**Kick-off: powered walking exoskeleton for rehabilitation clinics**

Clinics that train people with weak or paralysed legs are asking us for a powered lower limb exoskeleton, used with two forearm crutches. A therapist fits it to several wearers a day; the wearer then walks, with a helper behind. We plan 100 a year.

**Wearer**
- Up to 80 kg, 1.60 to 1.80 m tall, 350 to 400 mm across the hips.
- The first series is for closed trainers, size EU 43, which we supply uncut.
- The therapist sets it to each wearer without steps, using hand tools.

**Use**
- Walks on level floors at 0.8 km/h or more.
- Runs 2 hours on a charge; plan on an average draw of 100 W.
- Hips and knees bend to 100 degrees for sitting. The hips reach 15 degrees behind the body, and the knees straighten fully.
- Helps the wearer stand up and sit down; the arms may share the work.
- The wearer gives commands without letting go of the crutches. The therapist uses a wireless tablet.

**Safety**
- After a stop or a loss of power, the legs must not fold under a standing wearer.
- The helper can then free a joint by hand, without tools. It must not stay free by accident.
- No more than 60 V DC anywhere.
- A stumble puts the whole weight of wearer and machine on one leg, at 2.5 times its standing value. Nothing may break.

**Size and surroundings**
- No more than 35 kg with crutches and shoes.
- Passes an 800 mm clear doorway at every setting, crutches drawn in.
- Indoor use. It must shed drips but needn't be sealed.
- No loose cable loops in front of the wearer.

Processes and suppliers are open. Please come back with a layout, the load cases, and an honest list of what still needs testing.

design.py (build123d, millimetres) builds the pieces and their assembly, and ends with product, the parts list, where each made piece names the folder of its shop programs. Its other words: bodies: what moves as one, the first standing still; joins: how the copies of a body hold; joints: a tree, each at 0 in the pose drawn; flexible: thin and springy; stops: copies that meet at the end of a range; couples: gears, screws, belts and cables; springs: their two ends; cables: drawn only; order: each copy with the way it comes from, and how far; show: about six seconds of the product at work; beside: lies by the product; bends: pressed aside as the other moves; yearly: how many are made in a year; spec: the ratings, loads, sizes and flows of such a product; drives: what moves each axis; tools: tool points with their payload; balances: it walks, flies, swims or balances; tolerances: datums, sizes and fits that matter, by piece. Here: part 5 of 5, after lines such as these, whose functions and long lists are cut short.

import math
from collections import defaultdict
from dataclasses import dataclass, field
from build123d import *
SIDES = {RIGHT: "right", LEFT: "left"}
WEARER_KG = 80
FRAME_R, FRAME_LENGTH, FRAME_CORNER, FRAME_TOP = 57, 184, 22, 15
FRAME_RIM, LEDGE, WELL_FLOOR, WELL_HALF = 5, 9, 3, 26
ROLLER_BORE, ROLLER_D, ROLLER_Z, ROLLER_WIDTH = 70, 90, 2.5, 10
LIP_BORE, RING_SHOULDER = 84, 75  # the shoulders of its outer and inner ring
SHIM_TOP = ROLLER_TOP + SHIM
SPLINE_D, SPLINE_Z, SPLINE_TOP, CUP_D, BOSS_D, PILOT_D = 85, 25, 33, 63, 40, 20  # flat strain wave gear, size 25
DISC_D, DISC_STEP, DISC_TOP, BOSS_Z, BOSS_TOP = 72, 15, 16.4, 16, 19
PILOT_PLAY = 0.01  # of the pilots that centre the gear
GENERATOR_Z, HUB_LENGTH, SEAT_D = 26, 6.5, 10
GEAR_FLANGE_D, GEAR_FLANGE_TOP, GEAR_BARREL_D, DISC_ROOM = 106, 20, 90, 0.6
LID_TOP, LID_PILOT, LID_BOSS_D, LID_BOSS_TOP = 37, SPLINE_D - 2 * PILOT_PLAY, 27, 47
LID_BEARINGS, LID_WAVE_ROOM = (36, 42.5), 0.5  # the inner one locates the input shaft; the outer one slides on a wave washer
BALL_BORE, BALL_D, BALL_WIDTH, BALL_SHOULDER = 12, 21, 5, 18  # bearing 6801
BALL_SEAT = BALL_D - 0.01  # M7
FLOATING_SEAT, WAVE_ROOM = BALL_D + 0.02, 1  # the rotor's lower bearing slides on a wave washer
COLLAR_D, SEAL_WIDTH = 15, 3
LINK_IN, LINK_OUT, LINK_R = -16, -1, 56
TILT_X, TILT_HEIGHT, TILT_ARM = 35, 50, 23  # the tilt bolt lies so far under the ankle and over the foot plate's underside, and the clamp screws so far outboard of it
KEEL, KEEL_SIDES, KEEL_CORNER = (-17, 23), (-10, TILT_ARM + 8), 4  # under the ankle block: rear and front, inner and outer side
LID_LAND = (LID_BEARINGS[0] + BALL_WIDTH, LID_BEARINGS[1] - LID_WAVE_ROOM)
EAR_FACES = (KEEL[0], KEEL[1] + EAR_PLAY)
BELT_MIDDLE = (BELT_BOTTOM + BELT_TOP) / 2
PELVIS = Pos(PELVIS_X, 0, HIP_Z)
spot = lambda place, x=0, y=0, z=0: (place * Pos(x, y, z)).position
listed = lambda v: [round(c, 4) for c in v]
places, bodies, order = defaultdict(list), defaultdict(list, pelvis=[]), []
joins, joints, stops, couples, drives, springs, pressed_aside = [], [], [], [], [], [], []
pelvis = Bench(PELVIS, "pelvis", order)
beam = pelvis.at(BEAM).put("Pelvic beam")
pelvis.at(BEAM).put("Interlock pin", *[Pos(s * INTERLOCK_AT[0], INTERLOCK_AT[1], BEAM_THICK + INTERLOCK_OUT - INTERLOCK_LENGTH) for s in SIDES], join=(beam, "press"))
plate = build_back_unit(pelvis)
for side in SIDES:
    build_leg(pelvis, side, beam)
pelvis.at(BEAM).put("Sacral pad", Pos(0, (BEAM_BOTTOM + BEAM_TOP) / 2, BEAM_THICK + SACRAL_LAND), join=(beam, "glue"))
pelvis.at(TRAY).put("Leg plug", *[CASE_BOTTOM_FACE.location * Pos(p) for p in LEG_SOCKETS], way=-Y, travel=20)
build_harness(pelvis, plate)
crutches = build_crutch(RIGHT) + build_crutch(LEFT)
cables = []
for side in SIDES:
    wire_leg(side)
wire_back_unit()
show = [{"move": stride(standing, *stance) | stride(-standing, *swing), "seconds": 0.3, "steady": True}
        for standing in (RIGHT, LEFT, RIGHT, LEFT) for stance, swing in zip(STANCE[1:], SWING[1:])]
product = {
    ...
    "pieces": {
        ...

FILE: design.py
        "Thigh strap rivet": {"bought": "RIVET 4x5.8"},
        "Shin strap rivet": {"bought": "RIVET 4x6.8"},
        "Crutch rivet": {"bought": "RIVET 4x28"},
        "Clinch nut": {"bought": "CLINCH M5"},
        "Standoff": {"bought": "STANDOFF M3x12"},
        "Computer standoff": {"bought": "STANDOFF M2.5x12"},
        "Insert M4": {"bought": "INSERT M4x6"},
        "Insert M3": {"bought": "INSERT M3x5"},
    },
    "bodies": dict(bodies),
    "joins": joins,
    "joints": joints,
    "stops": stops,
    "couples": couples,
    "springs": springs,
    "bends": pressed_aside,
    "drives": drives,
    "cables": cables,
    "order": order,
    "balances": True,  # it is the wearer who balances, on the crutches
    "beside": crutches,
    "show": show,
    "tools": [{"on": "Back plate-1", "at": listed(spot(PELVIS, 0, 0, BELT_MIDDLE)), "payload_kg": WEARER_KG}],
    "tolerances": {
        "Thigh frame": {"general": "ISO 2768-mK", "datums": [[-FRAME_R + 2, 0, FRAME_TOP], [ROLLER_D / 2, 0, LEDGE]],
                        "features": [{"at": [ROLLER_D / 2, 0, LEDGE], "size": "H7", "ra": 0.8}, {"at": [-(ROLLER_D + LIP_BORE) / 4, 0, ROLLER_Z], "place": 0.03}]},
        "Gear housing": {"general": "ISO 2768-mK", "datums": [[(ROLLER_D + GEAR_FLANGE_D) / 4, 0, FRAME_TOP], [(ROLLER_D - PILOT_PLAY) / 2, 0, SHIM_TOP + 1.2]],
                         "features": [{"at": [(ROLLER_D - PILOT_PLAY) / 2, 0, SHIM_TOP + 1.2], "size": "js6", "ra": 0.8},
                                      {"at": [(ROLLER_D + LIP_BORE) / 4, 0, SHIM_TOP], "place": 0.03},
                                      {"at": [SPLINE_D / 2 - 1.5, 0, SPLINE_Z], "place": 0.1},
                                      {"at": [SPLINE_D / 2, 0, SPLINE_Z + 4], "size": "H6", "position": 0.02, "ra": 0.8}]},
        "Gear lid": {"general": "ISO 2768-mK", "datums": [[SPLINE_D / 2 - 1.5, 0, SPLINE_TOP], [LID_PILOT / 2, 0, SPLINE_TOP + 2]],
                     "features": [{"at": [LID_PILOT / 2, 0, SPLINE_TOP + 2], "size": "js6", "ra": 0.8},
                                  *({"at": [d / 2, 0, z + 2], "size": "JS7", "position": 0.02, "ra": 0.8} for d, z in zip((BALL_SEAT, FLOATING_SEAT), LID_BEARINGS)),
                                  *({"at": [(BALL_SHOULDER + BALL_D) / 4, 0, z], "place": 0.05} for z in LID_LAND)]},
        "Output flange": {"general": "ISO 2768-mK", "datums": [[(RING_SHOULDER + ROLLER_BORE) / 4, 0, ROLLER_Z], [ROLLER_BORE / 2, 0, LEDGE]],
                          "features": [{"at": [ROLLER_BORE / 2, 0, LEDGE], "size": "js6", "ra": 0.8},
                                       {"at": [BOSS_D / 2 + 2, 0, SHIM_TOP], "place": 0.03},
                                       {"at": [PILOT_D / 2 + 1, 0, BOSS_Z], "place": 0.1},
                                       *({"at": [(PILOT_D - PILOT_PLAY) / 2, 0, z], "size": "js6", "position": 0.025, "ra": 0.8} for z in (BOSS_Z + 1, LINK_OUT - 1))]},
        "Tilt bracket": {"general": "ISO 2768-mK", "datums": [[(EAR_FACES[0] - EAR_FACES[1]) / 2, TILT_ARM / 2, 0]],
                         "features": [{"at": [(EAR_FACES[1] - EAR_FACES[0]) / 2, TILT_ARM / 2, 0], "place": 0.03}]},
        **{f"{name.capitalize()} ankle block": {"general": "ISO 2768-mK", "datums": [[TILT_X, -side * KEEL[0], TILT_ARM / 2]],
                                                "features": [{"at": [TILT_X, -side * KEEL[1], TILT_ARM / 2], "place": 0.03}]} for side, name in SIDES.items()},
        "Input shaft": {"general": "ISO 2768-mK", "datums": [[-BALL_BORE / 2, 0, LID_BEARINGS[1]], [-(COLLAR_D + BALL_BORE) / 4, 0, LID_BEARINGS[0]]],
                        "features": [{"at": [-BALL_BORE / 2, 0, LID_BEARINGS[1]], "size": "js6", "ra": 0.8},
                                     {"at": [-(SEAT_D - 0.01) / 2, 0, GENERATOR_Z + 3], "size": "js6", "position": 0.02, "ra": 0.8}]},
    },
    "spec": {"grams": 27000, "volts": 51, "watts": 100, "run_hours": 2},
}
